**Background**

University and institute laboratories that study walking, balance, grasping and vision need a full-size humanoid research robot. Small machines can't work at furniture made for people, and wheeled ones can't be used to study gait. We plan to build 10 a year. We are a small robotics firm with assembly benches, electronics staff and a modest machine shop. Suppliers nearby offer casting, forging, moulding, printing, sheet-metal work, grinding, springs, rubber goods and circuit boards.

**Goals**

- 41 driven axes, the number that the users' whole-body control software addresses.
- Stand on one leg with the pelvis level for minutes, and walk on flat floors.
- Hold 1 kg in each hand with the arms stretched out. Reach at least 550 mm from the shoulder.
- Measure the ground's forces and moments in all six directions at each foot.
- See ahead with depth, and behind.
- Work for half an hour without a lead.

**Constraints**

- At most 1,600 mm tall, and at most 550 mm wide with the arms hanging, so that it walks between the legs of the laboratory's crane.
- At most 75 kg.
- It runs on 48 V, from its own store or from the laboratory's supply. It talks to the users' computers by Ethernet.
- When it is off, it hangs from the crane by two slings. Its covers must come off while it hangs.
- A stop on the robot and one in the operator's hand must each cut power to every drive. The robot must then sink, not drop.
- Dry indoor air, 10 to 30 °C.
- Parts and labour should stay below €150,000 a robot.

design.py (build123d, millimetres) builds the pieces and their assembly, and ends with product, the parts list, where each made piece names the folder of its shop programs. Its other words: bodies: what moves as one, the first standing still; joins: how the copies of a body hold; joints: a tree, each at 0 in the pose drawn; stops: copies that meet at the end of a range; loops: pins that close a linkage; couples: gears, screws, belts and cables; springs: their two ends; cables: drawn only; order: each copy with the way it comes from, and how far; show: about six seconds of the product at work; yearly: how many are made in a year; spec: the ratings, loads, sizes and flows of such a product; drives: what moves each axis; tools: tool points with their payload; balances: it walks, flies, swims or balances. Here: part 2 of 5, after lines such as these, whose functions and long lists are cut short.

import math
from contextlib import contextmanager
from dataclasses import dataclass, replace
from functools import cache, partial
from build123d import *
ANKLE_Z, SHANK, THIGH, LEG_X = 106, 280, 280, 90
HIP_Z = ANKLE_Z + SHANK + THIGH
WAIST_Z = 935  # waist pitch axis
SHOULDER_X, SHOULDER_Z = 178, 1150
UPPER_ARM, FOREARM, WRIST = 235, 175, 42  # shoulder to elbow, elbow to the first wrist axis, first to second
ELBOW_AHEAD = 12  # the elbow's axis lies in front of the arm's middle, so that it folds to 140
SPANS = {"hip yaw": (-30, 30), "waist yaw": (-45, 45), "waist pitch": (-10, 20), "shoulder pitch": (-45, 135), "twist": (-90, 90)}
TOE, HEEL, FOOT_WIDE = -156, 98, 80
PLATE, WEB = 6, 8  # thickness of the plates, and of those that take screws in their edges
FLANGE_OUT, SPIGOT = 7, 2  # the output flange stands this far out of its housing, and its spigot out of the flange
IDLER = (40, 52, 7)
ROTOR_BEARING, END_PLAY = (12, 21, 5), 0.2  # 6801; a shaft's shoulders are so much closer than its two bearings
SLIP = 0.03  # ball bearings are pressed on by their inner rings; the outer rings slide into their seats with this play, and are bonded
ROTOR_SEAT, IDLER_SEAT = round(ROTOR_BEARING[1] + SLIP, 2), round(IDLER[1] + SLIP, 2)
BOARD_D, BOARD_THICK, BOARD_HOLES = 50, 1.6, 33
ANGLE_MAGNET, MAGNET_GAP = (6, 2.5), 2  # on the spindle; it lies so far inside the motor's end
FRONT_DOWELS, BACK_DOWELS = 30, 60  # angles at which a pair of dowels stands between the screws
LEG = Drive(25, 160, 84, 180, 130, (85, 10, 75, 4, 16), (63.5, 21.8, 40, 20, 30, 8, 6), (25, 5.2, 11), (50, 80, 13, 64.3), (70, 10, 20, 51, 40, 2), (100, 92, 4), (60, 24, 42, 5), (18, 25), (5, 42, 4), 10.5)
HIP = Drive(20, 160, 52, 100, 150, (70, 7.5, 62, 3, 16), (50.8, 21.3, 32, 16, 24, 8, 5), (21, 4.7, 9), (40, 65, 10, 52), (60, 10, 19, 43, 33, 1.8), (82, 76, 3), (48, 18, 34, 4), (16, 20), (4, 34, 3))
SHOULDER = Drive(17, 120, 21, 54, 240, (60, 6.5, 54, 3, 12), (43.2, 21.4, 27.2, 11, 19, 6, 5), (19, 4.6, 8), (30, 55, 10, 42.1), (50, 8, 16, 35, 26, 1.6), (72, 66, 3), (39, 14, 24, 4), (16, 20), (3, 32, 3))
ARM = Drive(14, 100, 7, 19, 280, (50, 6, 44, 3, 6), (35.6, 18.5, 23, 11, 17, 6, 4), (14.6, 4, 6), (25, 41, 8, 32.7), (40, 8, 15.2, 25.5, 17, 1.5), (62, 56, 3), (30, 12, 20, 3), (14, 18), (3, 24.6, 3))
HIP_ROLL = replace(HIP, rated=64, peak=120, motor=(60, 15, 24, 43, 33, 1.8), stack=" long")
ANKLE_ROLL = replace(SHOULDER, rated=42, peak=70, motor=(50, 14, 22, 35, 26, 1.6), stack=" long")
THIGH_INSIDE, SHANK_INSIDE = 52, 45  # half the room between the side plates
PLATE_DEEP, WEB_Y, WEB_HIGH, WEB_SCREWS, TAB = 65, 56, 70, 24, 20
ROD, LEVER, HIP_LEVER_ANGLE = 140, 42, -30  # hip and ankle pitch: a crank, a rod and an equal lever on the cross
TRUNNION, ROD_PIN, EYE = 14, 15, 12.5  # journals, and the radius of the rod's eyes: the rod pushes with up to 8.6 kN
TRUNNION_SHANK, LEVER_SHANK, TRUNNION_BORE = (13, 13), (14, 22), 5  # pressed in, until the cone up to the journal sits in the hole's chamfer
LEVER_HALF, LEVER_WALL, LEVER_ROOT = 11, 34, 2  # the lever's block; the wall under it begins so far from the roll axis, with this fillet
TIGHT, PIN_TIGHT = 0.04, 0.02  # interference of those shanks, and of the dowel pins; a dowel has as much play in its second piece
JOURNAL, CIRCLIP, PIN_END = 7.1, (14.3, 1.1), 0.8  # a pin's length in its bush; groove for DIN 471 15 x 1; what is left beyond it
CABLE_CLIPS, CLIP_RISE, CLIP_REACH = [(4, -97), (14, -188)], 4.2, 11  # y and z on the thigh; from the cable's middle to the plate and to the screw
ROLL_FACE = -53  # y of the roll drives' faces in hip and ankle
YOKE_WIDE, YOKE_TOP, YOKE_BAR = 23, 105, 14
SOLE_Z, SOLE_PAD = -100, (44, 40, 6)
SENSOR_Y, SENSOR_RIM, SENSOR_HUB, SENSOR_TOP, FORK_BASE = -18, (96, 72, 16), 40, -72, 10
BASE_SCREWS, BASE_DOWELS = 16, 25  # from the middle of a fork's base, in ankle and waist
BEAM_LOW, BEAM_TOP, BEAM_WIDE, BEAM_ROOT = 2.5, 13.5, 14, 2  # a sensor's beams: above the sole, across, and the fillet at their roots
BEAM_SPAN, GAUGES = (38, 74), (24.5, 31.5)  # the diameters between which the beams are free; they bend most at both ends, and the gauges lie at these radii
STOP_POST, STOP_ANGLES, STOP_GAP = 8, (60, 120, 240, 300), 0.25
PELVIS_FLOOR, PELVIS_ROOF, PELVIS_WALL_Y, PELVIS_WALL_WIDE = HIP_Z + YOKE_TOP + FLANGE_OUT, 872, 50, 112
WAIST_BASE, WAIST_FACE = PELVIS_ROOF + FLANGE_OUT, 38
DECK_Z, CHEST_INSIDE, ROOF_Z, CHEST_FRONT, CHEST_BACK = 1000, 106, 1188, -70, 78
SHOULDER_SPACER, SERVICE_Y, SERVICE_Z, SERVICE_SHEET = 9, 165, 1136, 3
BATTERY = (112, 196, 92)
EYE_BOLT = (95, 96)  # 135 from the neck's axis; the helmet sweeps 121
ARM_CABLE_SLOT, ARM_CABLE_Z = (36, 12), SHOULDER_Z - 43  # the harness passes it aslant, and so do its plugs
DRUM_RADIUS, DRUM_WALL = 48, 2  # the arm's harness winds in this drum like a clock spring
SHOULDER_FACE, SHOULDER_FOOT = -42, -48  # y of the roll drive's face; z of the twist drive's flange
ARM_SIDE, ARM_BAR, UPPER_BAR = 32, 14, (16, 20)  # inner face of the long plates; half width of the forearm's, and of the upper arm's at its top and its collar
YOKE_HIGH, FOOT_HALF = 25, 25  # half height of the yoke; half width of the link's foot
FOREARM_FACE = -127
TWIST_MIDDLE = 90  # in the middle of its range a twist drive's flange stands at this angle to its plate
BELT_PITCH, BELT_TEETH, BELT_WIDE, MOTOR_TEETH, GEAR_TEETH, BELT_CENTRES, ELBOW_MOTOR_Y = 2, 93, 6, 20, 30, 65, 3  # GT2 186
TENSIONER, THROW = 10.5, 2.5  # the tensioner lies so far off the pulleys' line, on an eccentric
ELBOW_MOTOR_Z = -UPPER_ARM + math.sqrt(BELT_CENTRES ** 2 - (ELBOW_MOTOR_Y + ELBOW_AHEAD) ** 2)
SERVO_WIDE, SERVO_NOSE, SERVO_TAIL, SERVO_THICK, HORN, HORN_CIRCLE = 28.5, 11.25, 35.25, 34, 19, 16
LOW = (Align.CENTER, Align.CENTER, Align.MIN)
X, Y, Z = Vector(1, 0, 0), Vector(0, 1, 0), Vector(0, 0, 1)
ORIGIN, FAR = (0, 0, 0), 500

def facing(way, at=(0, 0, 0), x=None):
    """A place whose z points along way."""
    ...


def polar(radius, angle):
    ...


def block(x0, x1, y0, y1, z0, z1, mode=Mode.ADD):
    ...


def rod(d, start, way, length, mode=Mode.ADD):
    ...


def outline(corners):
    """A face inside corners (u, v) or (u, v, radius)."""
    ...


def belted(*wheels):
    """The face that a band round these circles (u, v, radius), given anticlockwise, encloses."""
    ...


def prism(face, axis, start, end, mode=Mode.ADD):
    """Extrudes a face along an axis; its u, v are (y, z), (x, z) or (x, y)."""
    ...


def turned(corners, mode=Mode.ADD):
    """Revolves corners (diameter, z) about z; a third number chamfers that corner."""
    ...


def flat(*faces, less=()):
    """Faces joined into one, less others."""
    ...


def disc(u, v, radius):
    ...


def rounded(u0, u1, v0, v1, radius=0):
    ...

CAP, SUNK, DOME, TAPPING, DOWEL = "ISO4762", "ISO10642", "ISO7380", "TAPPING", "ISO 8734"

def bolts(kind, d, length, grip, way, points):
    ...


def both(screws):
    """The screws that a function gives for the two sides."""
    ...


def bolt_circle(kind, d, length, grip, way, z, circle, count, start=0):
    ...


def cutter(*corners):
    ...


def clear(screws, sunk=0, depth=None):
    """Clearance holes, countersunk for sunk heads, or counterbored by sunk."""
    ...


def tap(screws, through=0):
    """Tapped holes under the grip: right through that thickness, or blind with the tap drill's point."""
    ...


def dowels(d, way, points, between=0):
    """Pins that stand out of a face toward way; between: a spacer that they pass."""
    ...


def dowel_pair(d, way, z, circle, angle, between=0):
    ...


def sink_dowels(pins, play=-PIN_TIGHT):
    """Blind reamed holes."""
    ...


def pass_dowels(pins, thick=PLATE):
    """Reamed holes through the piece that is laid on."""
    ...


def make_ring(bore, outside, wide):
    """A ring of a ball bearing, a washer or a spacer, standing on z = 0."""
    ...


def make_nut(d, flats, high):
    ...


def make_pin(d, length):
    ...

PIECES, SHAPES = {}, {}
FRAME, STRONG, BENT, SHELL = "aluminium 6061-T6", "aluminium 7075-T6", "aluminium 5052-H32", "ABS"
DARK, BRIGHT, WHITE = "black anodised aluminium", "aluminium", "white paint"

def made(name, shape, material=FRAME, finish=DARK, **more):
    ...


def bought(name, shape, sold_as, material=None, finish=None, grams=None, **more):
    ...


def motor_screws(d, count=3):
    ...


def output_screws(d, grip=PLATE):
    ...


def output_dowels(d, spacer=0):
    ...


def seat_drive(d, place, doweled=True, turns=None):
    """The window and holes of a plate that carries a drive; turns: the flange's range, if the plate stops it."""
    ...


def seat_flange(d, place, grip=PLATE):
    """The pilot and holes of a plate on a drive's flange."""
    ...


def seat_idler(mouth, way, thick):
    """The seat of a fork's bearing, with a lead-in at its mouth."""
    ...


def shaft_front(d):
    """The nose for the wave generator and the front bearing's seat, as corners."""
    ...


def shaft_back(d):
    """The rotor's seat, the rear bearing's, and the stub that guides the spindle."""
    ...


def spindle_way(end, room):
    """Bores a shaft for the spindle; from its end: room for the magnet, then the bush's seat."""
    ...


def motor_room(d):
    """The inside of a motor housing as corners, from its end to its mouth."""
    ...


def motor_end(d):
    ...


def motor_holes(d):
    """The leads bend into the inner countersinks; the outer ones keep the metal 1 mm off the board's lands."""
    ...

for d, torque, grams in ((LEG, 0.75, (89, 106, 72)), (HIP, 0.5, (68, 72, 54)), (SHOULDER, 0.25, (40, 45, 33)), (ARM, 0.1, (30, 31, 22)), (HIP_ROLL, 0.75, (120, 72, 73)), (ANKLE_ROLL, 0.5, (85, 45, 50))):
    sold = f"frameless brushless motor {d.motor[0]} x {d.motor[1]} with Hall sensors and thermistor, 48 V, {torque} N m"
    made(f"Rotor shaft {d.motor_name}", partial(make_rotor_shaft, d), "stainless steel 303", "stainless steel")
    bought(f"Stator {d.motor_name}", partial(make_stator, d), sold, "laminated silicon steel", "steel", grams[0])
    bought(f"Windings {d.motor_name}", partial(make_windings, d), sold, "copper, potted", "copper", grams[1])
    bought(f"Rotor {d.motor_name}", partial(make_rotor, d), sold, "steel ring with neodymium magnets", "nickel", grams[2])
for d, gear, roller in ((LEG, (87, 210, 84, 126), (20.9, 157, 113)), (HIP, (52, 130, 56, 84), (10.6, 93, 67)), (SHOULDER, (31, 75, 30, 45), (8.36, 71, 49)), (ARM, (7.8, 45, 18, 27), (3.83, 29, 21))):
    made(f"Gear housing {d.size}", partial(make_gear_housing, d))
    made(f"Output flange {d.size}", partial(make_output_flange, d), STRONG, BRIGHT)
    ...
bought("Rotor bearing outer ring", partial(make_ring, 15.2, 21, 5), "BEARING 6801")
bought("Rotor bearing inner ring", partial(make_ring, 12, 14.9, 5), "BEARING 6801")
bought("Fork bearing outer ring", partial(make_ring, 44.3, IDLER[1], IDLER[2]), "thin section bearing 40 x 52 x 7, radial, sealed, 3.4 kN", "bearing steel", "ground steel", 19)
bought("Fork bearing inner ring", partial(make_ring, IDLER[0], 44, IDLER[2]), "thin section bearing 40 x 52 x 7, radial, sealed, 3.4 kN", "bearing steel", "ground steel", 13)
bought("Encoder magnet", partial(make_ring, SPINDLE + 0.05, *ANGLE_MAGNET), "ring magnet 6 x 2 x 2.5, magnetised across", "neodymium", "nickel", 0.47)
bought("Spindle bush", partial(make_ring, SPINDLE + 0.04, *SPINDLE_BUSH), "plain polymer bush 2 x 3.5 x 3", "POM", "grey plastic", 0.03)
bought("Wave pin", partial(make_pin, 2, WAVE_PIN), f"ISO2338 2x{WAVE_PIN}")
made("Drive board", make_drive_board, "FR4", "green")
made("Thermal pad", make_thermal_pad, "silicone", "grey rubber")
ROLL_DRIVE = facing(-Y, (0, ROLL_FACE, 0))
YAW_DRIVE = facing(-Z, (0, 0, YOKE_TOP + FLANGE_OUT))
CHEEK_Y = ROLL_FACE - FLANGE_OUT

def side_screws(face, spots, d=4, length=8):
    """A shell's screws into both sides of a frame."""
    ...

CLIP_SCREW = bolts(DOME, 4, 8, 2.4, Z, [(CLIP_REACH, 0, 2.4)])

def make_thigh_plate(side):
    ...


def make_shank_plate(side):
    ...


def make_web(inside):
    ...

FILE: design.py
def make_cross(d, inside, angle):
    """The roll motor's housing, with the pitch trunnions in its sides. One side runs on as a wall that carries the lever for the rod; in the drive's frame, y is up."""
    wide, face, reach = inside - 1.1, inside + FLANGE_OUT + PLATE, d.case[0] / 2 + 1.5
    (behind, pin_y), axis_z = polar(LEVER, angle), ROLL_FACE
    pin_z = axis_z - behind
    body = belted((0, 0, reach), (wide - 6, min(-18, pin_y - LEVER_HALF - 6), 6), (wide - 6, 18, 6), (0, 0, reach), (6 - wide, 16, 6), (6 - wide, -16, 6))
    lever = outline([(wide - 1, pin_y - LEVER_HALF - 6), (wide, pin_y - LEVER_HALF - 6), (wide, pin_y - LEVER_HALF, 5.2), (face, pin_y - LEVER_HALF, 1), (face, pin_y + LEVER_HALF, 1), (wide, pin_y + LEVER_HALF, 5.2),
                     (wide, pin_y + LEVER_HALF + 6), (wide - 1, pin_y + LEVER_HALF + 6)])
    cheek_room = Rot(0, 0, angle) * (Plane.XZ * outline([(-FAR, d.end_z), (LEVER_WALL, d.end_z, LEVER_ROOT), (LEVER_WALL, -FAR), (-FAR, -FAR)]))
    with BuildPart() as cross:
        prism(body, "z", pin_z - LEVER_HALF, d.back_z)
        extrude(cheek_room, amount=FAR, both=True, mode=Mode.SUBTRACT)
        prism(lever, "z", pin_z - LEVER_HALF, pin_z + LEVER_HALF)
        turned([(0, d.end_z), *motor_end(d), (0, d.boss_z)])
        turned([(0, d.boss_z), *[c[:2] for c in motor_room(d)], (0, d.back_z)], Mode.SUBTRACT)
        clear(motor_screws(d, 6), sunk=50)
        sink_dowels(dowel_pair(d.dowels[2], Z, d.back_z, d.case[1], BACK_DOWELS), PIN_TIGHT)
        motor_holes(d)
        for side in (1, -1):
            shank = TRUNNION_SHANK[0]
            add(cutter((TRUNNION, 0), (shank, -0.5), (shank, d.motor[0] / 2 - 5 - wide)).moved(facing(X * side, (side * wide, 0, axis_z))), mode=Mode.SUBTRACT)
        shank, deep = LEVER_SHANK[0], LEVER_SHANK[1] + 0.7
        end = [(shank, -deep), (0, -deep - 0.3 * shank)] if angle else [(shank, LEVER_WALL - face)]
        add(cutter((ROD_PIN, 0), (shank, -0.5), *end).moved(facing(X, (face, pin_y, pin_z))), mode=Mode.SUBTRACT)
    return cross.part


def rod_journal(stock=0):
    """A journal for the rod as corners, from z = 0; a circlip keeps the rod on it."""
    journal, (groove, wide) = ROD_PIN - SLIP + stock, CIRCLIP
    return [(journal, 0), (journal, JOURNAL), (groove, JOURNAL), (groove, JOURNAL + wide), (journal, JOURNAL + wide), (journal, JOURNAL + wide + PIN_END, 0.2), (0, JOURNAL + wide + PIN_END)]


def make_crank(stock=0):
    """In one piece with its journal; stock: what is left on that for grinding."""
    with BuildPart() as crank:
        prism(belted((0, 0, 30), (LEVER, 0, EYE)), "z", FLANGE_OUT, FLANGE_OUT + PLATE)
        seat_flange(LEG, Location())
        add(cutter(*rod_journal(stock)).moved(Pos(LEVER, 0, FLANGE_OUT + PLATE)))
    return crank.part


def make_push_rod():
    with BuildPart() as bar:
        with BuildSketch() as shape:
            with Locations((0, 0), (ROD, 0)):
                Circle(EYE)
            Rectangle(ROD, 16, align=(Align.MIN, Align.CENTER))
            fillet([v for v in shape.vertices() if abs(abs(v.Y) - 8) < 0.01], 15)
        extrude(amount=PLATE)
        with Locations((0, 0, PLATE), (ROD, 0, PLATE)):
            Hole(ROD_PIN / 2 + 1)
    return bar.part


def make_lever_pin():
    shank, deep = LEVER_SHANK[0] + TIGHT, LEVER_SHANK[1]
    with BuildPart() as pin:
        turned([(0, -deep), (shank, -deep, 0.5), (shank, (shank - ROD_PIN + SLIP) / 2), *rod_journal()])
    return pin.part


def make_trunnion():
    journal, shank, deep = TRUNNION - SLIP, TRUNNION_SHANK[0] + TIGHT, TRUNNION_SHANK[1]
    with BuildPart() as pin:
        turned([(TRUNNION_BORE, -deep), (shank, -deep, 0.5), (shank, (shank - journal) / 2), (journal, 0), (journal, JOURNAL, 0.5), (TRUNNION_BORE, JOURNAL)])
    return pin.part


def make_circlip():
    inner = CIRCLIP[0] / 2
    with BuildPart() as clip:
        prism(flat(disc(0, 0.45, inner + 1.75), rounded(-5, 5, -inner - 3, -5, 1.5), less=[disc(0, 0, inner), rounded(-1.2, 1.2, -FAR, 0), *(disc(x, -8.4, 0.85) for x in (-3, 3))]), "z", 0, 1)
    return clip.part


def make_cable_clip():
    with BuildPart() as clip:
        prism(flat(disc(0, CLIP_RISE, CLIP_RISE), rounded(-1, CLIP_REACH + 5, 0, CLIP_SCREW.grip), less=[disc(0, CLIP_RISE, 3)]), "y", -5, 5)
        clear(CLIP_SCREW)
    return clip.part


def make_bush(bore):
    """A flanged composite bush: the flange lies on z = 0 to 1."""
    with BuildPart() as bush:
        turned([(bore + 0.04, 0), (bore + 8, 0), (bore + 8, 1), (bore + 2, 1), (bore + 2, 7), (bore + 0.04, 7)])
    return bush.part


HIP_REAR, ANKLE_REAR = ROLL_FACE - HIP_ROLL.idler_z, ROLL_FACE - ANKLE_ROLL.idler_z  # y of the rear cheeks
YOKE_REAR_SCREWS = bolts(CAP, 4, 16, WEB, Y, [(x, HIP_REAR + WEB, YOKE_TOP - YOKE_BAR / 2) for x in (-16, 16)])
YOKE_REAR_DOWELS = dowels(4, Y, [(x, HIP_REAR, YOKE_TOP - YOKE_BAR / 2) for x in (-7, 7)])
KEYHOLE_SCREWS = side_screws(YOKE_WIDE, [(-33, 80)], 3)


def make_hip_yoke():
    front, under = CHEEK_Y - PLATE, YOKE_TOP - YOKE_BAR
    with BuildPart() as yoke:
        prism(outline([(front, -24), (CHEEK_Y, -24), (CHEEK_Y, 45, 3.5), (-24, 45, 6), (-24, under, 3.5), (HIP_REAR, under), (HIP_REAR, YOKE_TOP), (-42, YOKE_TOP, 3), (-42, 68, 6), (-57, 57, 40), (front, 44, 20)]), "x", -YOKE_WIDE, YOKE_WIDE)
        seat_flange(HIP, ROLL_DRIVE)
        seat_flange(HIP, YAW_DRIVE, YOKE_BAR)
        tap(YOKE_REAR_SCREWS)
        sink_dowels(YOKE_REAR_DOWELS)
        tap(KEYHOLE_SCREWS)
    return yoke.part


def make_hip_cheek():
    with BuildPart() as cheek:
        rod(IDLER[1] + 12, (0, HIP_REAR, 0), Y, WEB)
        prism(rounded(-YOKE_WIDE, YOKE_WIDE, 0, YOKE_TOP - 0.5, 3), "y", HIP_REAR, HIP_REAR + WEB)
        seat_idler((0, HIP_REAR, 0), Y, WEB)
        rod(22, (0, HIP_REAR, 62), Y, WEB, Mode.SUBTRACT)
        clear(YOKE_REAR_SCREWS)
        pass_dowels(YOKE_REAR_DOWELS, WEB)
    return cheek.part


FORK_Z = SENSOR_TOP + FORK_BASE / 2
FORK_FRONT_SCREWS = bolts(SUNK, 4, 16, PLATE, -Y, [(x, CHEEK_Y - PLATE, FORK_Z) for x in (-BASE_SCREWS, BASE_SCREWS)])
FORK_REAR_SCREWS = bolts(CAP, 4, 16, WEB, Y, [(x, ANKLE_REAR + WEB, FORK_Z) for x in (-BASE_SCREWS, BASE_SCREWS)])
FORK_FRONT_DOWELS, FORK_REAR_DOWELS = (dowels(4, way, [(x, y, FORK_Z) for x in (-BASE_DOWELS, BASE_DOWELS)]) for way, y in ((-Y, CHEEK_Y), (Y, ANKLE_REAR)))
SENSOR_PLACE = Pos(0, SENSOR_Y, 0)
SENSOR_HUB_SCREWS = bolt_circle(SUNK, 4, 20, FORK_BASE, Z, SENSOR_TOP + FORK_BASE, 28, 6).at(SENSOR_PLACE)
SENSOR_CIRCLE = 84
SENSOR_RIM_SCREWS = bolt_circle(SUNK, 4, 16, PLATE, -Z, SOLE_Z, SENSOR_CIRCLE, 6).at(SENSOR_PLACE)
TOE_SCREWS = bolts(TAPPING, 2.9, 16, PLATE, -Z, [(x, y, SOLE_Z) for x in (-70, 70) for y in (-100, -45)])
HEEL_SCREWS = bolts(TAPPING, 2.9, 16, PLATE, -Z, [(x, y, SOLE_Z) for x in (-70, 70) for y in (0, 42)])
AMPLIFIER = Pos(0, -100, SOLE_Z + PLATE)
AMPLIFIER_SCREWS = bolts(CAP, 3, 8, 3, Z, [(x, 0, 3) for x in (-25, 25)])
SOLE_PADS = [(x, y) for x in (-51, 51) for y in (TOE + 24, HEEL - 24)]


def make_ankle_cheek(front):
    y, thick, top = (CHEEK_Y - PLATE, PLATE, 24) if front else (ANKLE_REAR, WEB, 32)
    with BuildPart() as cheek:
        waist = outline([(-20, 0), (-20, -44, 20), (-30, -58, 10), (-30, SENSOR_TOP - 2, 3), (30, SENSOR_TOP - 2, 3), (30, -58, 10), (20, -44, 20), (20, 0)])
        prism(flat(disc(0, 0, top), waist), "y", y, y + thick)
        block(-TAB / 2 - 0.1, TAB / 2 + 0.1, y, y + thick, SENSOR_TOP - 5, SENSOR_TOP + FORK_BASE, Mode.SUBTRACT)
        clear(FORK_FRONT_SCREWS if front else FORK_REAR_SCREWS)
        pass_dowels(FORK_FRONT_DOWELS if front else FORK_REAR_DOWELS, thick)
        if front:
            seat_flange(SHOULDER, ROLL_DRIVE)
        else:
            seat_idler((0, y, 0), Y, thick)
    return cheek.part


def make_ankle_base():
    with BuildPart() as base:
        block(-30, 30, CHEEK_Y, ANKLE_REAR, SENSOR_TOP, SENSOR_TOP + FORK_BASE)
        block(-TAB / 2, TAB / 2, CHEEK_Y - PLATE + 0.5, ANKLE_REAR + WEB - 0.5, SENSOR_TOP, SENSOR_TOP + FORK_BASE)
        rod(14, (0, SENSOR_Y, SENSOR_TOP), Z, FORK_BASE, Mode.SUBTRACT)
        clear(SENSOR_HUB_SCREWS)
        tap(FORK_FRONT_SCREWS)
        tap(FORK_REAR_SCREWS)
        sink_dowels(FORK_FRONT_DOWELS + FORK_REAR_DOWELS)
    return base.part


def make_force_sensor():
    """A hub on three gauged beams in a rim. With the whole weight on the toe, a beam's root bears 130 MPa."""
    low, (outside, inside, high) = SOLE_Z + PLATE, SENSOR_RIM
    with BuildPart() as sensor:
        with BuildSketch(Plane.XY.offset(low)):
            Circle(outside / 2)
            with BuildSketch(mode=Mode.SUBTRACT) as windows:
                Circle(inside / 2)
                Circle(SENSOR_HUB / 2, mode=Mode.SUBTRACT)
                with PolarLocations(inside / 4, 3, 30):
                    Rectangle(inside / 2 + 4, BEAM_WIDE, mode=Mode.SUBTRACT)
                fillet([v for v in windows.vertices() if min(abs(math.atan2(v.Y, v.X)), 1) > 0.01], 3.5)
        extrude(amount=high)
        near, far, under, over = BEAM_SPAN[0] / 2, BEAM_SPAN[1] / 2, low + BEAM_LOW, low + BEAM_TOP
        for recess in ([(0, low), (far, low), (far, under, BEAM_ROOT), (0, under)], [(near, over, BEAM_ROOT), (far, over, BEAM_ROOT), (far, low + high), (near, low + high)]):
            revolve(Plane.XZ * outline(recess), Axis.Z, mode=Mode.SUBTRACT)
        for angle in STOP_ANGLES:
            rod(STOP_POST, (*polar(SENSOR_CIRCLE / 2, angle), low + high), Z, SENSOR_TOP - STOP_GAP - low - high)
        rod(2 * near, (0, 0, low + high), Z, SENSOR_TOP - low - high)
        rod(13.96, (0, 0, SENSOR_TOP), Z, SPIGOT)
        tap(SENSOR_HUB_SCREWS.at(SENSOR_PLACE.inverse()))
        tap(SENSOR_RIM_SCREWS.at(SENSOR_PLACE.inverse()))
    return sensor.part


def make_sole():
    with BuildPart() as sole:
        prism(rounded(2 - FOOT_WIDE, FOOT_WIDE - 2, TOE + 2, HEEL - 2, 12), "z", SOLE_Z, SOLE_Z + PLATE)
        clear(SENSOR_RIM_SCREWS)
        clear(TOE_SCREWS + HEEL_SCREWS)
        tap(AMPLIFIER_SCREWS.at(AMPLIFIER), PLATE)
    return sole.part


def make_slab(long, wide, thick, radius=0):
    """A pad, window or patch lying on z = 0."""
    with BuildPart() as slab:
        prism(rounded(-long / 2, long / 2, -wide / 2, wide / 2, radius), "z", 0, thick)
    return slab.part


def make_unit(long, wide, high, screws, fins=0):
    """A boxed electronic unit that stands on z = 0, on a flange for its screws."""
    reach = max(abs(seat.position.X) for seat in screws.seats) + screws.d + 1
    with BuildPart() as unit:
        prism(rounded(-long / 2, long / 2, -wide / 2, wide / 2, 3), "z", 0, high)
        prism(rounded(-reach, reach, -wide / 2 + 1, wide / 2 - 1, 2), "z", 0, screws.grip)
        for k in range(fins):
            y = (k + 1) * wide / (fins + 1) - wide / 2
            block(-long, long, y - 2, y + 2, high - 5, high, Mode.SUBTRACT)
        clear(screws)
    return unit.part


for side, name in ((1, "drive"), (-1, "bearing")):
    made(f"Thigh {name} plate", partial(make_thigh_plate, side), STRONG)
    made(f"Shank {name} plate", partial(make_shank_plate, side), STRONG)
made("Thigh web", partial(make_web, THIGH_INSIDE))
made("Shank web", partial(make_web, SHANK_INSIDE))
made("Hip cross", partial(make_cross, HIP_ROLL, THIGH_INSIDE, HIP_LEVER_ANGLE), STRONG)
made("Ankle cross", partial(make_cross, ANKLE_ROLL, SHANK_INSIDE, 0), STRONG)
for name, shape in (("Crank", make_crank), ("Push rod", make_push_rod), ("Lever pin", make_lever_pin), ("Trunnion", make_trunnion)):
    made(name, shape, "alloy steel 42CrMo4", "blackened steel")  # as sold, at 30 HRC
made("Hip yoke", make_hip_yoke, STRONG)
made("Hip cheek", make_hip_cheek)
made("Ankle front cheek", partial(make_ankle_cheek, True), STRONG)
made("Ankle rear cheek", partial(make_ankle_cheek, False))
made("Ankle base", make_ankle_base)
made("Force sensor body", make_force_sensor, STRONG, BRIGHT)
made("Sole", make_sole)
made("Sole pad", partial(make_slab, *SOLE_PAD, 8), "rubber NR", "#d9a060 rubber")
bought("Circlip", make_circlip, "shaft circlip DIN 471 15 x 1, groove 14.3 x 1.1", "spring steel", "blackened spring steel", 0.75)
bought("Cable clip", make_cable_clip, "nylon P-clip 6 mm, 10 wide, M4, black", "PA6", "black plastic", 0.65)
bought("Trunnion bush", partial(make_bush, TRUNNION), "PTFE-lined flanged bush 14 x 16 x 7", "steel, bronze and PTFE", "bronze", 4)
bought("Rod bush", partial(make_bush, ROD_PIN), "PTFE-lined flanged bush 15 x 17 x 7", "steel, bronze and PTFE", "bronze", 4)
bought("Strain gauge", partial(make_slab, 6, 9, 0.4), "foil strain gauge, two grids side by side, 350 ohm", "polyimide", "orange plastic", 0.05)
bought("Gauge amplifier", partial(make_unit, 40, 26, 12, AMPLIFIER_SCREWS), "six-channel strain gauge amplifier, 12 V 1 W, with CAN and its 120 ohm terminator", "aluminium", "black", 25)


# ================================================================ pelvis, waist and chest frame
WAIST_YAW = facing(Z, (0, 0, PELVIS_ROOF))
WAIST_PITCH = facing(X, (WAIST_FACE, 0, 0))
WAIST_RING = WAIST_FACE + HIP.end_z + 1  # outer face of the upright round the motor
WAIST_FORK = (WAIST_FACE + FLANGE_OUT, WAIST_FACE + HIP.idler_z)  # inner faces of the chest's fork
FLOOR_SCREWS = bolts(SUNK, 4, 16, PLATE, -Z, [(x, y, PELVIS_FLOOR - PLATE) for x in (-100, -45, 45, 100) for y in (-PELVIS_WALL_Y, PELVIS_WALL_Y)])
ROOF_SCREWS = bolts(SUNK, 4, 16, PLATE, Z, [(x, y, PELVIS_ROOF + PLATE) for x in (-42, 42) for y in (-PELVIS_WALL_Y, PELVIS_WALL_Y)])
BASE_MIDDLE = WAIST_BASE + FORK_BASE / 2
UPRIGHT_SCREWS = {1: bolts(CAP, 4, 16, PLATE, X, [(WAIST_FACE + PLATE, y, BASE_MIDDLE) for y in (-BASE_SCREWS, BASE_SCREWS)]), -1: bolts(CAP, 4, 16, PLATE, -X, [(WAIST_RING, y, BASE_MIDDLE) for y in (-BASE_SCREWS, BASE_SCREWS)])}
UPRIGHT_DOWELS = dowels(4, X, [(WAIST_FACE, y, BASE_MIDDLE) for y in (-BASE_DOWELS, BASE_DOWELS)])
BELLY_SCREWS = bolts(DOME, 4, 10, 3, Z, [(x, -49, WAIST_BASE + FORK_BASE + 3) for x in (-14, 14)])
FORK_SCREWS = bolts(SUNK, 4, 16, WEB, Z, [(x, y, DECK_Z + WEB) for x in (WAIST_FORK[0] + WEB / 2, WAIST_FORK[1] - WEB / 2) for y in (-40, -20, 20, 40)])
BATTERY_PLACE = Pos(0, 0, DECK_Z + WEB) * Rot(0, 0, 90)
BATTERY_SCREWS = bolts(CAP, 4, 12, 4, Z, [(x, y, 4) for x in (-62, 62) for y in (-80, 80)])
BACK = facing(Y, (0, CHEST_BACK + WEB, 0), -X)  # on the back plate, seen from behind: x to the right, y up
# What the back plate carries: its place and its screws
COMPUTER = (Pos(-38, 1130), bolts(CAP, 3, 8, 3, Z, [(x, y, 3) for x in (-59, 59) for y in (-38, 38)]))
CONTACTOR = (Pos(68, 1152), bolts(CAP, 4, 10, 4, Z, [(x, 0, 4) for x in (-27, 27)]))
FUSE = (Pos(68, 1104), bolts(CAP, 3, 8, 3, Z, [(x, 0, 3) for x in (-28, 28)]))
CONVERTER = (Pos(-50, 1046), bolts(CAP, 3, 8, 3, Z, [(x, 0, 3) for x in (-44, 44)]))
SERVO_CONVERTER, INLET_FUSE = (facing(-Z, (-35, 1088, -WEB)), CONVERTER[1]), (facing(-Z, (46, 1172, -WEB)), FUSE[1])  # on its inner face, between the key's ways to the battery's screws
# The bushed ways through it: middle and size. The battery's plus lead, which is not yet fused there, has one of its own
TRUNK_WAY_Z, TRUNK_WAYS = 1123, {"Trunk bush": (-54, (52, 12)), "Lead bush": (-93, (10, 10))}
BRAKE_RESISTOR = (Pos(0, 62, DECK_Z) * Rot(180, 0, 0), bolts(CAP, 3, 8, 3, Z, [(x, 0, 3) for x in (-29, 29)]))  # under the deck, which takes its heat
POWER_BOARD, POWER_BOARD_SIZE, STANDOFF = Pos(54, 1047), (100, 68), 5
POWER_BOARD_SCREWS = bolts(CAP, 3, 12, STANDOFF + BOARD_THICK, Z, [(x, y, STANDOFF + BOARD_THICK) for x in (-45, 45) for y in (-29, 29)])
# Its terminals: where each stands on the board
TERMINALS = {"48 V in": (-19, 26), "return": (-33, 26), "battery": (8, -6.5), "servo feed": (15, 15.5), "12 V in": (43, -2), "standby": (26.5, -5), "brake": (45.5, -14), "computer": (-46, -2), "stop": (-37, -4),
             "left leg": (-30, -25), "right leg": (-10, -25), "left leg bus": (7, -26), "right leg bus": (19, -26), "waist": (33, -26), "left arm": (1, 26), "right arm": (23, 26), "head": (42, 18)}
BLADE_FUSES = [(x + 3.6, y + 20.7) for x, y in (TERMINALS["left leg"], TERMINALS["right leg"])]  # above the sockets' plus pins
ATTITUDE = (Pos(0, -60, ROOF_Z) * Rot(180, 0, 0), bolts(CAP, 3, 8, 3, Z, [(x, 0, 3) for x in (-20, 20)]))
HALF_TURN, OVER = Rot(0, 0, 180), Rot(0, 180, 0)
NECK_SERVO = Pos(0, 0, ROOF_Z + WEB + SERVO_THICK / 2)
SERVO_FACE_SCREWS = bolts(CAP, 2.5, 12, WEB, -Z, [(x, y, -SERVO_THICK / 2 - WEB) for x in (-11, 11) for y in (-8, 32)])
COLLAR_SCREWS = bolts(DOME, 3, 8, 3, Z, [(x, 0, ROOF_Z + WEB + 3) for x in (-29, 29)])
# On the service bracket: x, the hole and thread, and the pitch
SERVICE = {"Stop": (0, 22, 1), "Power": (-33, 12, 0.75), "Supply": (-59, 22, 1), "Remote": (33, 12, 1), "Network": (59, 16, 1.5)}
SERVICE_SCREWS = both(lambda s: bolts(SUNK, 4, 8, SERVICE_SHEET, X * s, [(s * (CHEST_INSIDE + PLATE + SERVICE_SHEET), y, SERVICE_Z - 9) for y in (60, 82)]))


def pelvis_shell_screws(side):
    return side_screws(PELVIS_WALL_WIDE, [(side * PELVIS_WALL_Y, z) for z in (802, 836)], length=10)


def shoulder_drive(s):
    return facing(X * s, (s * CHEST_INSIDE, 0, SHOULDER_Z))


def chest_frame_screws(s):
    spots = [(y, z + WEB / 2) for y in (-55, 55) for z in (DECK_Z, ROOF_Z)] + [(CHEST_BACK + WEB / 2, z) for z in (1034, 1177, ROOF_Z + WEB / 2)]
    return bolts(SUNK, 4, 16, PLATE, X * s, [(s * (CHEST_INSIDE + PLATE), *p) for p in spots])


def chest_shell_screws(side):
    return side_screws(CHEST_INSIDE + PLATE, [(side * 60, z) for z in (1044, 1150)])


def tabs(x0, x1, y0, y1, z0, z1, play=0.0, mode=Mode.ADD):
    """A tab, or with play its slot."""
    block(x0 - play, x1 + play, y0 - play, y1 + play, z0 - play, z1 + play, mode)


def make_pelvis_floor():
    low = PELVIS_FLOOR - PLATE
    with BuildPart() as floor:
        prism(outline([(-112, -58, 6), (112, -58, 6), (133, -26, 10), (133, 26, 10), (112, 58, 6), (-112, 58, 6), (-133, 26, 10), (-133, -26, 10)]), "z", low, PELVIS_FLOOR)
        rod(BOARD_D + 12, (0, 0, low), Z, PLATE, Mode.SUBTRACT)
        for s in (1, -1):
            seat_drive(HIP, Pos(s * LEG_X, 0, HIP_Z) * YAW_DRIVE, turns=SPANS["hip yaw"])
            tabs(-TAB, TAB, s * PELVIS_WALL_Y - WEB / 2, s * PELVIS_WALL_Y + WEB / 2, low, PELVIS_FLOOR, 0.1, Mode.SUBTRACT)
        clear(FLOOR_SCREWS)
    return floor.part


def make_pelvis_wall():
    y0, y1, wide = -PELVIS_WALL_Y - WEB / 2, -PELVIS_WALL_Y + WEB / 2, PELVIS_WALL_WIDE
    with BuildPart() as wall:
        prism(outline([(-wide, PELVIS_FLOOR), (wide, PELVIS_FLOOR), (wide, 848, 4), (54, PELVIS_ROOF), (-54, PELVIS_ROOF), (-wide, 848, 4)]), "y", y0, y1)
        tabs(-TAB, TAB, y0, y1, PELVIS_FLOOR - PLATE + 0.5, PELVIS_ROOF + PLATE - 0.5)
        for x, d in ((-68, 40), (0, 60), (68, 40)):
            rod(d, (x, y0, 822), Y, WEB, Mode.SUBTRACT)
        tap(FLOOR_SCREWS)
        tap(ROOF_SCREWS)
        tap(pelvis_shell_screws(-1))
    return wall.part


def make_pelvis_roof():
    with BuildPart() as roof:
        prism(rounded(-54, 54, -58, 58, 6), "z", PELVIS_ROOF, PELVIS_ROOF + PLATE)
        seat_drive(HIP, WAIST_YAW, turns=SPANS["waist yaw"])
        for y in (-PELVIS_WALL_Y, PELVIS_WALL_Y):
            tabs(-TAB, TAB, y - WEB / 2, y + WEB / 2, PELVIS_ROOF, PELVIS_ROOF + PLATE, 0.1, Mode.SUBTRACT)
        clear(ROOF_SCREWS)
    return roof.part


def make_waist_base():
    x0, top = WAIST_RING + PLATE, WAIST_BASE + FORK_BASE
    with BuildPart() as base:
        prism(outline([(x0, -30), (-20, -55, 3), (20, -55, 3), (WAIST_FACE, -30), (WAIST_FACE, 30), (20, 55, 3), (-20, 55, 3), (x0, 30)]), "z", WAIST_BASE, top)
        tabs(WAIST_RING + 0.5, WAIST_FACE + PLATE - 0.5, -TAB / 2, TAB / 2, WAIST_BASE, top)
        seat_flange(HIP, WAIST_YAW, FORK_BASE)
        tap(UPRIGHT_SCREWS[1] + UPRIGHT_SCREWS[-1])
        sink_dowels(UPRIGHT_DOWELS)
        tap(BELLY_SCREWS + BELLY_SCREWS.at(HALF_TURN), FORK_BASE)
    return base.part


def make_waist_upright(side):
    x = WAIST_FACE if side > 0 else WAIST_RING
    with BuildPart() as upright_plate:
        prism(belted((0, WAIST_Z, 44 if side > 0 else 40), (-27, WAIST_BASE + 3, 3), (27, WAIST_BASE + 3, 3)), "x", x, x + PLATE)
        block(x, x + PLATE, -TAB / 2 - 0.1, TAB / 2 + 0.1, WAIST_BASE - 1, WAIST_BASE + FORK_BASE, Mode.SUBTRACT)
        clear(UPRIGHT_SCREWS[side])
        if side > 0:
            seat_drive(HIP, Pos(0, 0, WAIST_Z) * WAIST_PITCH, turns=SPANS["waist pitch"])
            pass_dowels(UPRIGHT_DOWELS)
        else:
            rod(HIP.slim, (x, 0, WAIST_Z), X, PLATE, Mode.SUBTRACT)
    return upright_plate.part


def make_chest_fork(side):
    x = WAIST_FORK[0] if side > 0 else WAIST_FORK[1] - WEB
    with BuildPart() as fork:
        prism(belted((0, WAIST_Z, 33), (46, DECK_Z - 2, 2), (-46, DECK_Z - 2, 2)), "x", x, x + WEB)
        tabs(x, x + WEB, -TAB / 2, TAB / 2, DECK_Z, DECK_Z + WEB - 0.5)
        tap(FORK_SCREWS)
        if side > 0:
            seat_flange(HIP, Pos(0, 0, WAIST_Z) * WAIST_PITCH, WEB)
        else:
            seat_idler((x + WEB, 0, WAIST_Z), -X, WEB)
    return fork.part


def shelf(z, *ears):
    """A level plate between the chest's sides."""
    prism(flat(rounded(-CHEST_INSIDE, CHEST_INSIDE, CHEST_FRONT, CHEST_BACK - 0.5), *ears), "z", z, z + WEB)
    tabs(0.5 - CHEST_INSIDE - PLATE, CHEST_INSIDE + PLATE - 0.5, 20, 20 + TAB, z, z + WEB)
    tap(both(chest_frame_screws))


def make_chest_deck():
    with BuildPart() as deck:
        shelf(DECK_Z)
        prism(rounded(-28, 28, -50, 38, 12), "z", DECK_Z, DECK_Z + WEB, Mode.SUBTRACT)
        for x in (WAIST_FORK[0], WAIST_FORK[1] - WEB):
            tabs(x, x + WEB, -TAB / 2, TAB / 2, DECK_Z, DECK_Z + WEB, 0.1, Mode.SUBTRACT)
        clear(FORK_SCREWS)
        tap(BATTERY_SCREWS.at(BATTERY_PLACE), WEB)
        tap(BRAKE_RESISTOR[1].at(BRAKE_RESISTOR[0]), WEB)
    return deck.part


def make_chest_roof():
    ear = [(60, 70), (CHEST_INSIDE, 70), (CHEST_INSIDE, EYE_BOLT[1] + 12, 10), (EYE_BOLT[0] - 9, EYE_BOLT[1] + 12, 10)]
    with BuildPart() as roof:
        shelf(ROOF_Z, *(outline([(s * x, *rest) for x, *rest in ear]) for s in (1, -1)))
        rod(22, (0, 0, ROOF_Z), Z, WEB, Mode.SUBTRACT)
        rod(18, (26, 24, ROOF_Z), Z, WEB, Mode.SUBTRACT)  # for the head's cables and their plugs
        for s in (1, -1):
            prism(rounded(s * 72 - 18, s * 72 + 18, -50, 24, 12), "z", ROOF_Z, ROOF_Z + WEB, Mode.SUBTRACT)
            rod(8, (s * EYE_BOLT[0], EYE_BOLT[1], ROOF_Z), Z, WEB, Mode.SUBTRACT)  # M8, DIN 580
        for seat in BATTERY_SCREWS.at(BATTERY_PLACE).seats:
            rod(7, (seat.position.X, seat.position.Y, ROOF_Z), Z, WEB, Mode.SUBTRACT)  # a long key reaches the battery's screws
        clear(SERVO_FACE_SCREWS.at(NECK_SERVO))
        tap(COLLAR_SCREWS, WEB)
        tap(ATTITUDE[1].at(ATTITUDE[0]), WEB)
    return roof.part


def cable_slot(size, grow=0):
    long, wide = (side / 2 + grow for side in size)
    return belted((wide - long, 0, wide), (long - wide, 0, wide)) if long > wide else disc(0, 0, wide)


def make_chest_side(s):
    x0, x1 = s * CHEST_INSIDE, s * (CHEST_INSIDE + PLATE)
    with BuildPart() as side:
        prism(rounded(CHEST_FRONT, CHEST_BACK + WEB + 3, DECK_Z - 4, ROOF_Z + WEB + 3, 8), "x", x0, x1)
        prism(rounded(-44, 48, 1026, 1090, 14), "x", x0, x1, Mode.SUBTRACT)
        seat_drive(SHOULDER, shoulder_drive(s), turns=[-s * angle for angle in SPANS["shoulder pitch"]])
        prism(cable_slot(ARM_CABLE_SLOT).moved(Pos(0, ARM_CABLE_Z)), "x", x0, x1, Mode.SUBTRACT)
        tabs(x0, x1, 20 - 0.1, 20 + TAB + 0.1, DECK_Z - 5, DECK_Z + WEB + 0.1, 0, Mode.SUBTRACT)
        tabs(x0, x1, 20 - 0.1, 20 + TAB + 0.1, ROOF_Z - 0.1, ROOF_Z + WEB + 5, 0, Mode.SUBTRACT)
        clear(chest_frame_screws(s))
        tap(both(chest_shell_screws), PLATE)
        tap(SERVICE_SCREWS, PLATE)
    return side.part

def make_cable_bush(size, plate):
    with BuildPart() as bush:
        for grow, z0, z1 in ((1.5, 0, 1), (-0.05, -plate - 0.2, 0), (0.6, -plate - 1.4, -plate - 0.2)):
            prism(cable_slot(size, grow), "z", z0, z1)
        prism(cable_slot(size, -1.2), "z", -FAR, FAR, Mode.SUBTRACT)
    return bush.part


def make_service_bracket():
    """Holds the switches and sockets on the frame, so that they are wired before the back shell goes on."""
    t, half, floor, end = SERVICE_SHEET, CHEST_INSIDE + PLATE, SERVICE_Y - SERVICE_SHEET, 52
    with BuildPart() as bracket:
        prism(outline([(-half - t, end), (-half - t, SERVICE_Y, 2 * t), (half + t, SERVICE_Y, 2 * t), (half + t, end), (half, end), (half, floor, t), (-half, floor, t), (-half, end)]), "z", SERVICE_Z - 22, SERVICE_Z + 4)
        prism(outline([(-80, SERVICE_Z), (80, SERVICE_Z), (80, SERVICE_Z + 22, 6), (-80, SERVICE_Z + 22, 6)]), "y", floor, SERVICE_Y)
        for x, d, _ in SERVICE.values():
            rod(d + 0.5, (x, floor, SERVICE_Z), Y, t, Mode.SUBTRACT)
        clear(SERVICE_SCREWS)
    return bracket.part


def make_back_plate():
    with BuildPart() as back:
        block(-CHEST_INSIDE, CHEST_INSIDE, CHEST_BACK, CHEST_BACK + WEB, DECK_Z + 12, ROOF_Z - 4)
        for x0, x1, z0, z1 in ((-4, 80, 1102, 1166), (22, 80, 1028, 1066), (-82, -26, 1034, 1066)):
            prism(rounded(x0, x1, z0, z1, 10), "y", CHEST_BACK, CHEST_BACK + WEB, Mode.SUBTRACT)
        for x, size in TRUNK_WAYS.values():
            prism(cable_slot(size).moved(Pos(x, TRUNK_WAY_Z)), "y", CHEST_BACK, CHEST_BACK + WEB, Mode.SUBTRACT)
        tap(both(chest_frame_screws))
        for place, screws in (COMPUTER, CONTACTOR, FUSE, CONVERTER, SERVO_CONVERTER, INLET_FUSE, (POWER_BOARD, POWER_BOARD_SCREWS)):
            tap(screws.at(BACK * place), WEB)
    return back.part


def make_contactor():
    with BuildPart() as contactor:
        Cylinder(21, 44, align=LOW)
        prism(belted((-27, 0, 7), (0, -1, 18), (27, 0, 7), (0, 1, 18)), "z", 0, 4)
        for x in (-9, 9):
            rod(6, (x, 0, 44), Z, 6)
        clear(CONTACTOR[1])
    return contactor.part


def make_eye_bolt():
    with BuildPart() as eye:
        turned([(0, -13), (8, -13, 0.8), (8, 0), (20, 0), (20, 6, 1), (0, 6)])
        with Locations(Pos(0, 0, 18) * Rot(0, 90, 0)):
            Torus(14, 4)
    return eye.part


def make_panel_barrel(d, long, socket):
    """A socket or switch for a panel's hole, its flange on z = 0."""
    with BuildPart() as barrel:
        turned([(0, -long), (d - 3, -long), (d - 3, -12), (d, -12, 0.5), (d, 0), (d + 6, 0), (d + 6, 4, 1), (socket, 4), (socket, -6), (0, -6)])
    return barrel.part


def make_stop_button():
    with BuildPart() as button:
        turned([(0, 0), (15.8, 0), (15.8, 11), (40, 11), (40, 20, 4), (0, 22)])
    return button.part


for name, sold, long, socket, grams in (("Stop", "mushroom stop switch, 22 mm, latching, 2 NC, 24 V 3 A", 38, 16, 28), ("Supply", "keyed DC inlet for an outside supply or charger, 60 V 60 A", 24, 15, 22), ("Network", "M12 D-coded Ethernet socket", 18, 12, 16),
                                        ("Power", "latching on-off switch for a 12 mm hole, 24 V 2 A", 22, 8, 6), ("Remote", "two-pole socket for the lead of a hand-held stop button, 24 V 3 A", 16, 8, 7)):
    _, d, pitch = SERVICE[name]
    thread = lambda male, top, low: [{"male": male, "d": d, "pitch": pitch, "from": [0, 0, top], "to": [0, 0, low]}]
    bought(f"{name} barrel", partial(make_panel_barrel, d, long, socket), sold, "brass and plastic", "nickel", grams, threads=thread(True, 0, -12))
    bought(f"{name} nut", partial(make_nut, d, d + 4, 3), f"panel nut M{d} x {pitch}", "brass", "nickel", round(d / 4.5), threads=thread(False, 3, 0))
bought("Stop button", make_stop_button, PIECES["Stop barrel"]["bought"], "plastic", "red plastic", 12)
bought("Power button", partial(make_pin, 7.8, 6), PIECES["Power barrel"]["bought"], "stainless steel", "stainless steel", 2)
made("Pelvis floor", make_pelvis_floor, STRONG)
made("Pelvis wall", make_pelvis_wall)
made("Pelvis roof", make_pelvis_roof, STRONG)
made("Waist base", make_waist_base)
for side, name in ((1, "drive"), (-1, "bearing")):
    made(f"Waist {name} upright", partial(make_waist_upright, side))
    made(f"Chest {name} fork", partial(make_chest_fork, side))
made("Chest deck", make_chest_deck)
made("Chest roof", make_chest_roof)
made("Left chest side", partial(make_chest_side, 1))
made("Right chest side", partial(make_chest_side, -1))
made("Back plate", make_back_plate)
made("Service bracket", make_service_bracket, BENT)
bought("Battery", partial(make_unit, *BATTERY, BATTERY_SCREWS), "LiFePO4 battery pack, 15 cells in series, 48 V 7.5 Ah 60 A with protection board, thermistor and switch input", "cells in an aluminium case", "blue plastic", 4200)
bought("Computer", partial(make_unit, 108, 96, 36, COMPUTER[1], 9), "fanless computer, 12 V 25 W, with Ethernet, USB, five CAN ports, an RS-485 port, and a digital input and output at TTL level", "aluminium", "grey paint", 550)
bought("Contactor", make_contactor, "sealed DC contactor 100 A with a normally closed mirror contact, coil 12 V 3 W", "plastic and copper", "black plastic", 190)
bought("Main fuse", partial(make_unit, 46, 22, 18, FUSE[1]), "MIDI fuse 60 A 58 V in its holder", "plastic and copper", "black plastic", 35)
bought("Converter", partial(make_unit, 78, 46, 18, CONVERTER[1], 4), "DC converter 48 V to 12 V 150 W with input fuse", "aluminium", "aluminium", 160)
bought("Attitude sensor", partial(make_unit, 30, 18, 12, ATTITUDE[1]), "inertial measurement unit with USB, 5 V 0.5 W", "aluminium", "orange paint", 20)
bought("Brake resistor", partial(make_unit, 48, 28, 16, BRAKE_RESISTOR[1], 3), "aluminium-housed braking resistor 4.7 ohm, for pulses of 700 J", "aluminium", "aluminium", 45)
bought("Cable bush", partial(make_cable_bush, ARM_CABLE_SLOT, PLATE), "oblong rubber grommet for a slot 36 x 12 in 6 mm plate", "rubber", "black rubber", 1.3, flexible=True)
for (name, (_, size)), grams in zip(TRUNK_WAYS.items(), (2.2, 0.5)):
    bought(name, partial(make_cable_bush, size, WEB), f"rubber grommet for an opening {size[0]} x {size[1]} in {WEB} mm plate", "rubber", "black rubber", grams, flexible=True)
bought("Board spacer", partial(make_ring, 3.2, 6, STANDOFF), "aluminium spacer 3.2 x 6 x 5", "aluminium", "aluminium", 0.3)
bought("Eye nut", partial(make_nut, 8, 13, 4), "ISO4035 M8")
bought("Lifting eye", make_eye_bolt, "lifting eye M8 to DIN 580, 140 kg", "steel", "zinc steel", 50, threads=[{"male": True, "d": 8, "pitch": 1.25, "from": [0, 0, 0], "to": [0, 0, -13]}])


# ================================================================ arms: s is 1 on the left and -1 on the right
PITCH_SEAT = facing(X, (CHEST_INSIDE - SHOULDER_X, 0, 0))
ROLL_SEAT = facing(-Y, (0, SHOULDER_FACE, 0))
YOKE_X = CHEST_INSIDE + FLANGE_OUT + SHOULDER_SPACER - SHOULDER_X
YOKE_FRONT, YOKE_REAR, YOKE_MIDDLE = SHOULDER_FACE - FLANGE_OUT, SHOULDER_FACE - SHOULDER.idler_z, YOKE_X + FORK_BASE / 2
CHEEK_SCREWS = {-1: bolts(SUNK, 4, 16, PLATE, -Y, [(YOKE_MIDDLE, YOKE_FRONT - PLATE, z) for z in (-8, 8)]), 1: bolts(CAP, 4, 16, WEB, Y, [(YOKE_MIDDLE, YOKE_REAR + WEB, z) for z in (-8, 8)])}
CHEEK_DOWELS = {side: dowels(4, Y * side, [(YOKE_MIDDLE, y, z) for z in (-18, 18)]) for side, y in ((-1, YOKE_FRONT), (1, YOKE_REAR))}
DRUM_SCREWS = bolts(SUNK, 3, 8, DRUM_WALL, -X, [(YOKE_X - DRUM_WALL, y, 0) for y in (-26, 26)])
COLLAR_Y, FOOT_MIDDLE = YOKE_REAR - WEB, SHOULDER_FOOT + WEB / 2
FOOT_SCREWS = {side: bolts(SUNK, 3, 12, PLATE, Y * side, [(x, y + side * PLATE, FOOT_MIDDLE) for x in (-14.5, 14.5)]) for side, y in ((-1, SHOULDER_FACE), (1, COLLAR_Y))}
FOOT_DOWELS = dowels(3, -Y, [(x, SHOULDER_FACE, FOOT_MIDDLE) for x in (-21, 21)])
# In a twist drive's frame, with y toward its long plate
TWIST_COLLAR_Z = -61
BAR_SCREWS = bolts(DOME, 3, 12, PLATE, Y, [(x, ARM_SIDE + PLATE, z + PLATE / 2) for x in (-9.5, 9.5) for z in (0, TWIST_COLLAR_Z)])
NEAR_SCREWS = bolts(DOME, 3, 8, 3, Y, [(0, ARM_SIDE + PLATE + 3, z) for z in (-17, -74)])
FAR_SCREWS = bolts(DOME, 3, 8, 3, -Y, [(x, -ARM_SIDE - 3, TWIST_COLLAR_Z + PLATE / 2) for x in (-9.5, 9.5)])
# In the frames of the elbow's gear and motor
INPUT_Z, ELBOW = FLANGE_OUT - 2 * ARM_SIDE, Pos(0, -ELBOW_AHEAD, -UPPER_ARM)
INPUT_SCREWS = bolt_circle(SUNK, 3, 12, PLATE, -Z, INPUT_Z - PLATE, ARM.case[1], 6)
SHIELD_SCREWS = bolt_circle(CAP, 3, 10, ARM.wave[1] + 2.5, -Z, ARM.hub_z - 2.5, ARM.spline[2], 3)
PULLEY_X, PULLEY_BORE, PULLEY_LONG = 34.5, 8, 16


def upper_twist(s):
    return facing(Z, (0, 0, SHOULDER_FOOT - FLANGE_OUT), Y * s)


def upper_twist_flange(s):
    return upper_twist(s) * Rot(0, 0, TWIST_MIDDLE)


def fore_twist(s):
    return facing(-Z, (0, ELBOW_AHEAD, FOREARM_FACE), Y * s)


def elbow_gear(s):
    return facing(X * s, (s * (ARM_SIDE - FLANGE_OUT), 0, 0))


def elbow_motor(s):
    return facing(-X * s, (s * (ARM.back_z - ARM_SIDE), ELBOW_MOTOR_Y, ELBOW_MOTOR_Z))


BELT_WAY = Vector(0, ELBOW_MOTOR_Y + ELBOW_AHEAD, ELBOW_MOTOR_Z + UPPER_ARM).normalized()
TENSIONER_BASE = PULLEY_X + 11.5 - ARM_SIDE - PLATE - ROTOR_BEARING[2] / 2
TENSIONER_SCREW = bolts(DOME, 4, 16, TENSIONER_BASE + ROTOR_BEARING[2], Z, [(0, THROW, TENSIONER_BASE + ROTOR_BEARING[2])])


def tensioner_seat(s):
    return facing(-X * s, ELBOW.position + BELT_WAY * BELT_CENTRES / 2 + X.cross(BELT_WAY) * TENSIONER - X * s * (ARM_SIDE + PLATE), (X * s).cross(BELT_WAY))


def cap_screws(side):
    return both(lambda up: bolts(DOME, 3, 8, 3, Z * up, [(YOKE_MIDDLE, side * 16, up * (YOKE_HIGH + 3))]))


def guard_screws(s):
    return bolts(DOME, 3, 8, 3, X * s, [(s * (FOOT_HALF + 3), y, FOOT_MIDDLE) for y in (-9, 9)])


def belt_cover_screws(s):
    return bolts(DOME, 3, 8, 3, -X * s, [(-s * (ARM_SIDE + PLATE + 3), y, z) for y, z in ((14, -204), (-ELBOW_AHEAD, -UPPER_ARM - 21))])


def make_shoulder_spacer():
    d, top = SHOULDER, FLANGE_OUT + SHOULDER_SPACER
    with BuildPart() as spacer:
        turned([(0, FLANGE_OUT + 3), (d.flange[1], FLANGE_OUT + 3), (d.flange[1], FLANGE_OUT, 0.3), (d.flange[0], FLANGE_OUT, 0.5), (d.flange[0], top, 0.5), (d.flange[1] - 0.04, top), (d.flange[1] - 0.04, top + SPIGOT, 0.5), (0, top + SPIGOT)])
        clear(output_screws(d, SHOULDER_SPACER + FORK_BASE))
        pass_dowels(output_dowels(d), SHOULDER_SPACER)
    return spacer.part


def make_cable_drum():
    """Turns with the yoke in a round hole of the chest's shell, so that no edge passes the harness."""
    start, deep = (YOKE_X, 0, 0), FLANGE_OUT + SHOULDER_SPACER - PLATE - 1.5
    with BuildPart() as drum:
        rod(2 * DRUM_RADIUS, start, -X, deep)
        rod(2 * (DRUM_RADIUS - DRUM_WALL), (YOKE_X - DRUM_WALL, 0, 0), -X, deep, Mode.SUBTRACT)
        rod(SHOULDER.flange[0] + 0.4, start, -X, deep, Mode.SUBTRACT)
        prism(rounded(-21, 21, -39, -25, 6), "x", YOKE_X, YOKE_X - DRUM_WALL, Mode.SUBTRACT)  # the harness leaves here
        clear(DRUM_SCREWS)
    return drum.part


def make_yoke_base():
    with BuildPart() as base:
        block(YOKE_X, YOKE_X + FORK_BASE, YOKE_FRONT, YOKE_REAR, -YOKE_HIGH, YOKE_HIGH)
        seat_flange(SHOULDER, PITCH_SEAT * Pos(0, 0, SHOULDER_SPACER), FORK_BASE)
        for screws in CHEEK_SCREWS.values():
            tap(screws)
        tap(both(cap_screws))
        tap(DRUM_SCREWS, FORK_BASE)
        sink_dowels(both(CHEEK_DOWELS.get))
    return base.part


def make_yoke_cheek(side):
    y, thick, high = (YOKE_FRONT - PLATE, PLATE, YOKE_HIGH - 2) if side < 0 else (YOKE_REAR, WEB, YOKE_HIGH - 1)
    with BuildPart() as cheek:
        prism(flat(disc(0, 0, high if side < 0 else IDLER[1] / 2 + 6), rounded(YOKE_X - 0.5 * (side < 0), 0, -high, high)), "y", y, y + thick)
        pass_dowels(CHEEK_DOWELS[side], thick)
        clear(CHEEK_SCREWS[side])
        if side < 0:
            seat_flange(SHOULDER, ROLL_SEAT)
        else:
            seat_idler((0, y, 0), Y, thick)
    return cheek.part


def make_shoulder_plate(side):
    """The roll drive's face plate, or the collar round its motor."""
    y, radius = (SHOULDER_FACE - PLATE, SHOULDER.case[0] / 2 + 1.5) if side < 0 else (COLLAR_Y, SHOULDER.slim / 2 + 6)
    with BuildPart() as plate:
        prism(belted((0, 0, radius), (3 - FOOT_HALF, SHOULDER_FOOT + 2.5, 3), (FOOT_HALF - 3, SHOULDER_FOOT + 2.5, 3)), "y", y, y + PLATE)
        block(-TAB / 2 - 0.1, TAB / 2 + 0.1, y, y + PLATE, SHOULDER_FOOT - 1, SHOULDER_FOOT + WEB, Mode.SUBTRACT)
        clear(FOOT_SCREWS[side])
        if side < 0:
            seat_drive(SHOULDER, ROLL_SEAT)
            pass_dowels(FOOT_DOWELS)
        else:
            rod(SHOULDER.slim, (0, y, 0), Y, PLATE, Mode.SUBTRACT)
    return plate.part


def make_shoulder_foot():
    with BuildPart() as foot:
        block(-FOOT_HALF, FOOT_HALF, SHOULDER_FACE, COLLAR_Y, SHOULDER_FOOT, SHOULDER_FOOT + WEB)
        tabs(-TAB / 2, TAB / 2, SHOULDER_FACE - PLATE + 0.5, COLLAR_Y + PLATE - 0.5, SHOULDER_FOOT, SHOULDER_FOOT + WEB)
        seat_flange(ARM, upper_twist_flange(1), WEB)
        tap(FOOT_SCREWS[1] + FOOT_SCREWS[-1])
        tap(both(guard_screws))
        sink_dowels(FOOT_DOWELS)
    return foot.part


def make_twist_plate(collar):
    """A twist drive's face plate, or the collar round its motor."""
    z, radius = (TWIST_COLLAR_Z, ARM.slim / 2 + 5) if collar else (0, ARM_SIDE - 0.5)
    other = rounded(-ARM_BAR, ARM_BAR, -ARM_SIDE, 0) if collar else rounded(-4, 4, 0, ARM_SIDE + PLATE - 0.5)  # an arm for the far shell, or a tab
    with BuildPart() as plate:
        prism(flat(disc(0, 0, radius), rounded(-ARM_BAR, ARM_BAR, 0, ARM_SIDE), other), "z", z, z + PLATE)
        tap(BAR_SCREWS)
        if collar:
            rod(ARM.slim, (0, 0, z), Z, PLATE, Mode.SUBTRACT)
            tap(FAR_SCREWS)
        else:
            seat_drive(ARM, Location(), turns=[TWIST_MIDDLE + angle for angle in SPANS["twist"]])
    return plate.part


def seat_twist(place):
    """The notch and holes that a long plate has for a twist drive and its shell."""
    add(Solid.make_box(8.2, PLATE, 2 * PLATE, Plane((-4.1, ARM_SIDE, -0.1))).moved(place), mode=Mode.SUBTRACT)
    clear(BAR_SCREWS.at(place))
    tap(NEAR_SCREWS.at(place), PLATE)


def elbow_neck(room=0):
    """Side view of the upper arm's plate between the elbow's gear and its motor."""
    return outline([(-ELBOW_AHEAD - 15.5, -UPPER_ARM), (-ELBOW_AHEAD + 30 + room, -UPPER_ARM - 7), (ELBOW_MOTOR_Y + 29 + room, ELBOW_MOTOR_Z - 7), (ELBOW_MOTOR_Y - 15.5, ELBOW_MOTOR_Z)])


def make_upper_arm_plate(s):
    x0, x1, gear, motor = -s * ARM_SIDE, -s * (ARM_SIDE + PLATE), ELBOW * elbow_gear(s), elbow_motor(s)
    edge = [(UPPER_BAR[0], SHOULDER_FOOT - 0.6), (UPPER_BAR[0], -70), (UPPER_BAR[1], -112), (UPPER_BAR[1], ELBOW_MOTOR_Z)]
    with BuildPart() as plate:
        prism(flat(disc(-ELBOW_AHEAD, -UPPER_ARM, 32.5), elbow_neck(), disc(ELBOW_MOTOR_Y, ELBOW_MOTOR_Z, 31.5), outline(edge + [(-y, z) for y, z in edge[::-1]])), "x", x0, x1)
        seat_twist(upper_twist(s))
        rod(30, (x0, -ELBOW_AHEAD, -UPPER_ARM), -X * s, PLATE, Mode.SUBTRACT)
        rod(22, (x0, ELBOW_MOTOR_Y, ELBOW_MOTOR_Z), -X * s, PLATE, Mode.SUBTRACT)
        rod(ARM.spline[0], (x0, ELBOW_MOTOR_Y, ELBOW_MOTOR_Z), -X * s, 1, Mode.SUBTRACT)
        clear(INPUT_SCREWS.at(gear))
        for screws in (motor_screws(ARM).at(motor), SHIELD_SCREWS.at(motor), belt_cover_screws(s), TENSIONER_SCREW.at(tensioner_seat(s))):
            tap(screws, PLATE)
    return plate.part


def make_forearm_plate(s):
    front, back, low = ELBOW_AHEAD - ARM_BAR, ELBOW_AHEAD + ARM_BAR, FOREARM_FACE - PLATE - 0.5
    with BuildPart() as plate:
        prism(flat(disc(0, 0, 18), outline([(front, 0), (front, low), (back, low), (back, -22, 20), (15, 5)])), "x", s * ARM_SIDE, s * (ARM_SIDE + PLATE))
        seat_twist(fore_twist(s))
        seat_flange(ARM, elbow_gear(s))
    return plate.part


def make_input_housing():
    """Joins the elbow's gear to the arm's plate, and carries the input shaft's second bearing."""
    d, seat = ARM, INPUT_Z + 2
    with BuildPart() as housing:
        turned([(18, INPUT_Z - SPIGOT), (18, seat), (ROTOR_SEAT, seat), (ROTOR_SEAT, seat + 8, 0.3), (d.spline[0], seat + 8), (d.spline[0], d.back_z, 0.3), (d.case[0] + 3, d.back_z, 0.5), (d.case[0] + 3, INPUT_Z, 0.5),
                (29.96, INPUT_Z), (29.96, INPUT_Z - SPIGOT, 0.5)])
        clear(motor_screws(d, 6), sunk=10)
        tap(INPUT_SCREWS)
    return housing.part


INPUT_PULLEY = facing(-Z, (0, 0, FLANGE_OUT - ARM_SIDE - PULLEY_X))
MOTOR_PULLEY = Pos(0, 0, ARM.back_z - ARM_SIDE + PULLEY_X)
CROSS_PIN, ELBOW_SENSOR = 14, (12, 12, 2)
PULLEY_PIN = facing(Y, (0, -CROSS_PIN / 2, 3.5))
ELBOW_MAGNET_Z = INPUT_PULLEY.position.Z - PULLEY_LONG  # the magnet lies in the pulley's bore, and its sensor in the belt cover
ELBOW_SENSOR_SEAT = Pos(0, 0, ELBOW_MAGNET_Z - 0.8 - ELBOW_SENSOR[2])


def make_input_shaft():
    seat, end, tip = INPUT_Z + 7 + END_PLAY, INPUT_PULLEY.position.Z, ELBOW_MAGNET_Z + ANGLE_MAGNET[1] + 0.5
    with BuildPart() as shaft:
        turned(shaft_front(ARM) + [(14.6, seat), (ROTOR_BEARING[0], seat), (ROTOR_BEARING[0], end, 0.3), (PULLEY_BORE, end), (PULLEY_BORE, tip, 0.5), (0, tip)])
        spindle_way(tip, 0)
        for z in (ARM.spline_z - ARM.wave[1] / 2, end - PULLEY_PIN.position.Z):
            rod(2 - PIN_TIGHT, (0, -10, z), Y, 20, Mode.SUBTRACT)
    return shaft.part


def make_elbow_motor_shaft():
    hub = MOTOR_PULLEY.position.Z
    with BuildPart() as shaft:
        turned([(0, hub + PULLEY_LONG), (PULLEY_BORE, hub + PULLEY_LONG, 0.5), (PULLEY_BORE, hub), (ROTOR_BEARING[0], hub, 0.3)] + shaft_front(ARM)[-2:] + shaft_back(ARM))
        rod(2 - PIN_TIGHT, (0, -10, hub + PULLEY_PIN.position.Z), Y, 20, Mode.SUBTRACT)
    return shaft.part


def tip_radius(teeth):
    return teeth * BELT_PITCH / (2 * math.pi) - 0.254
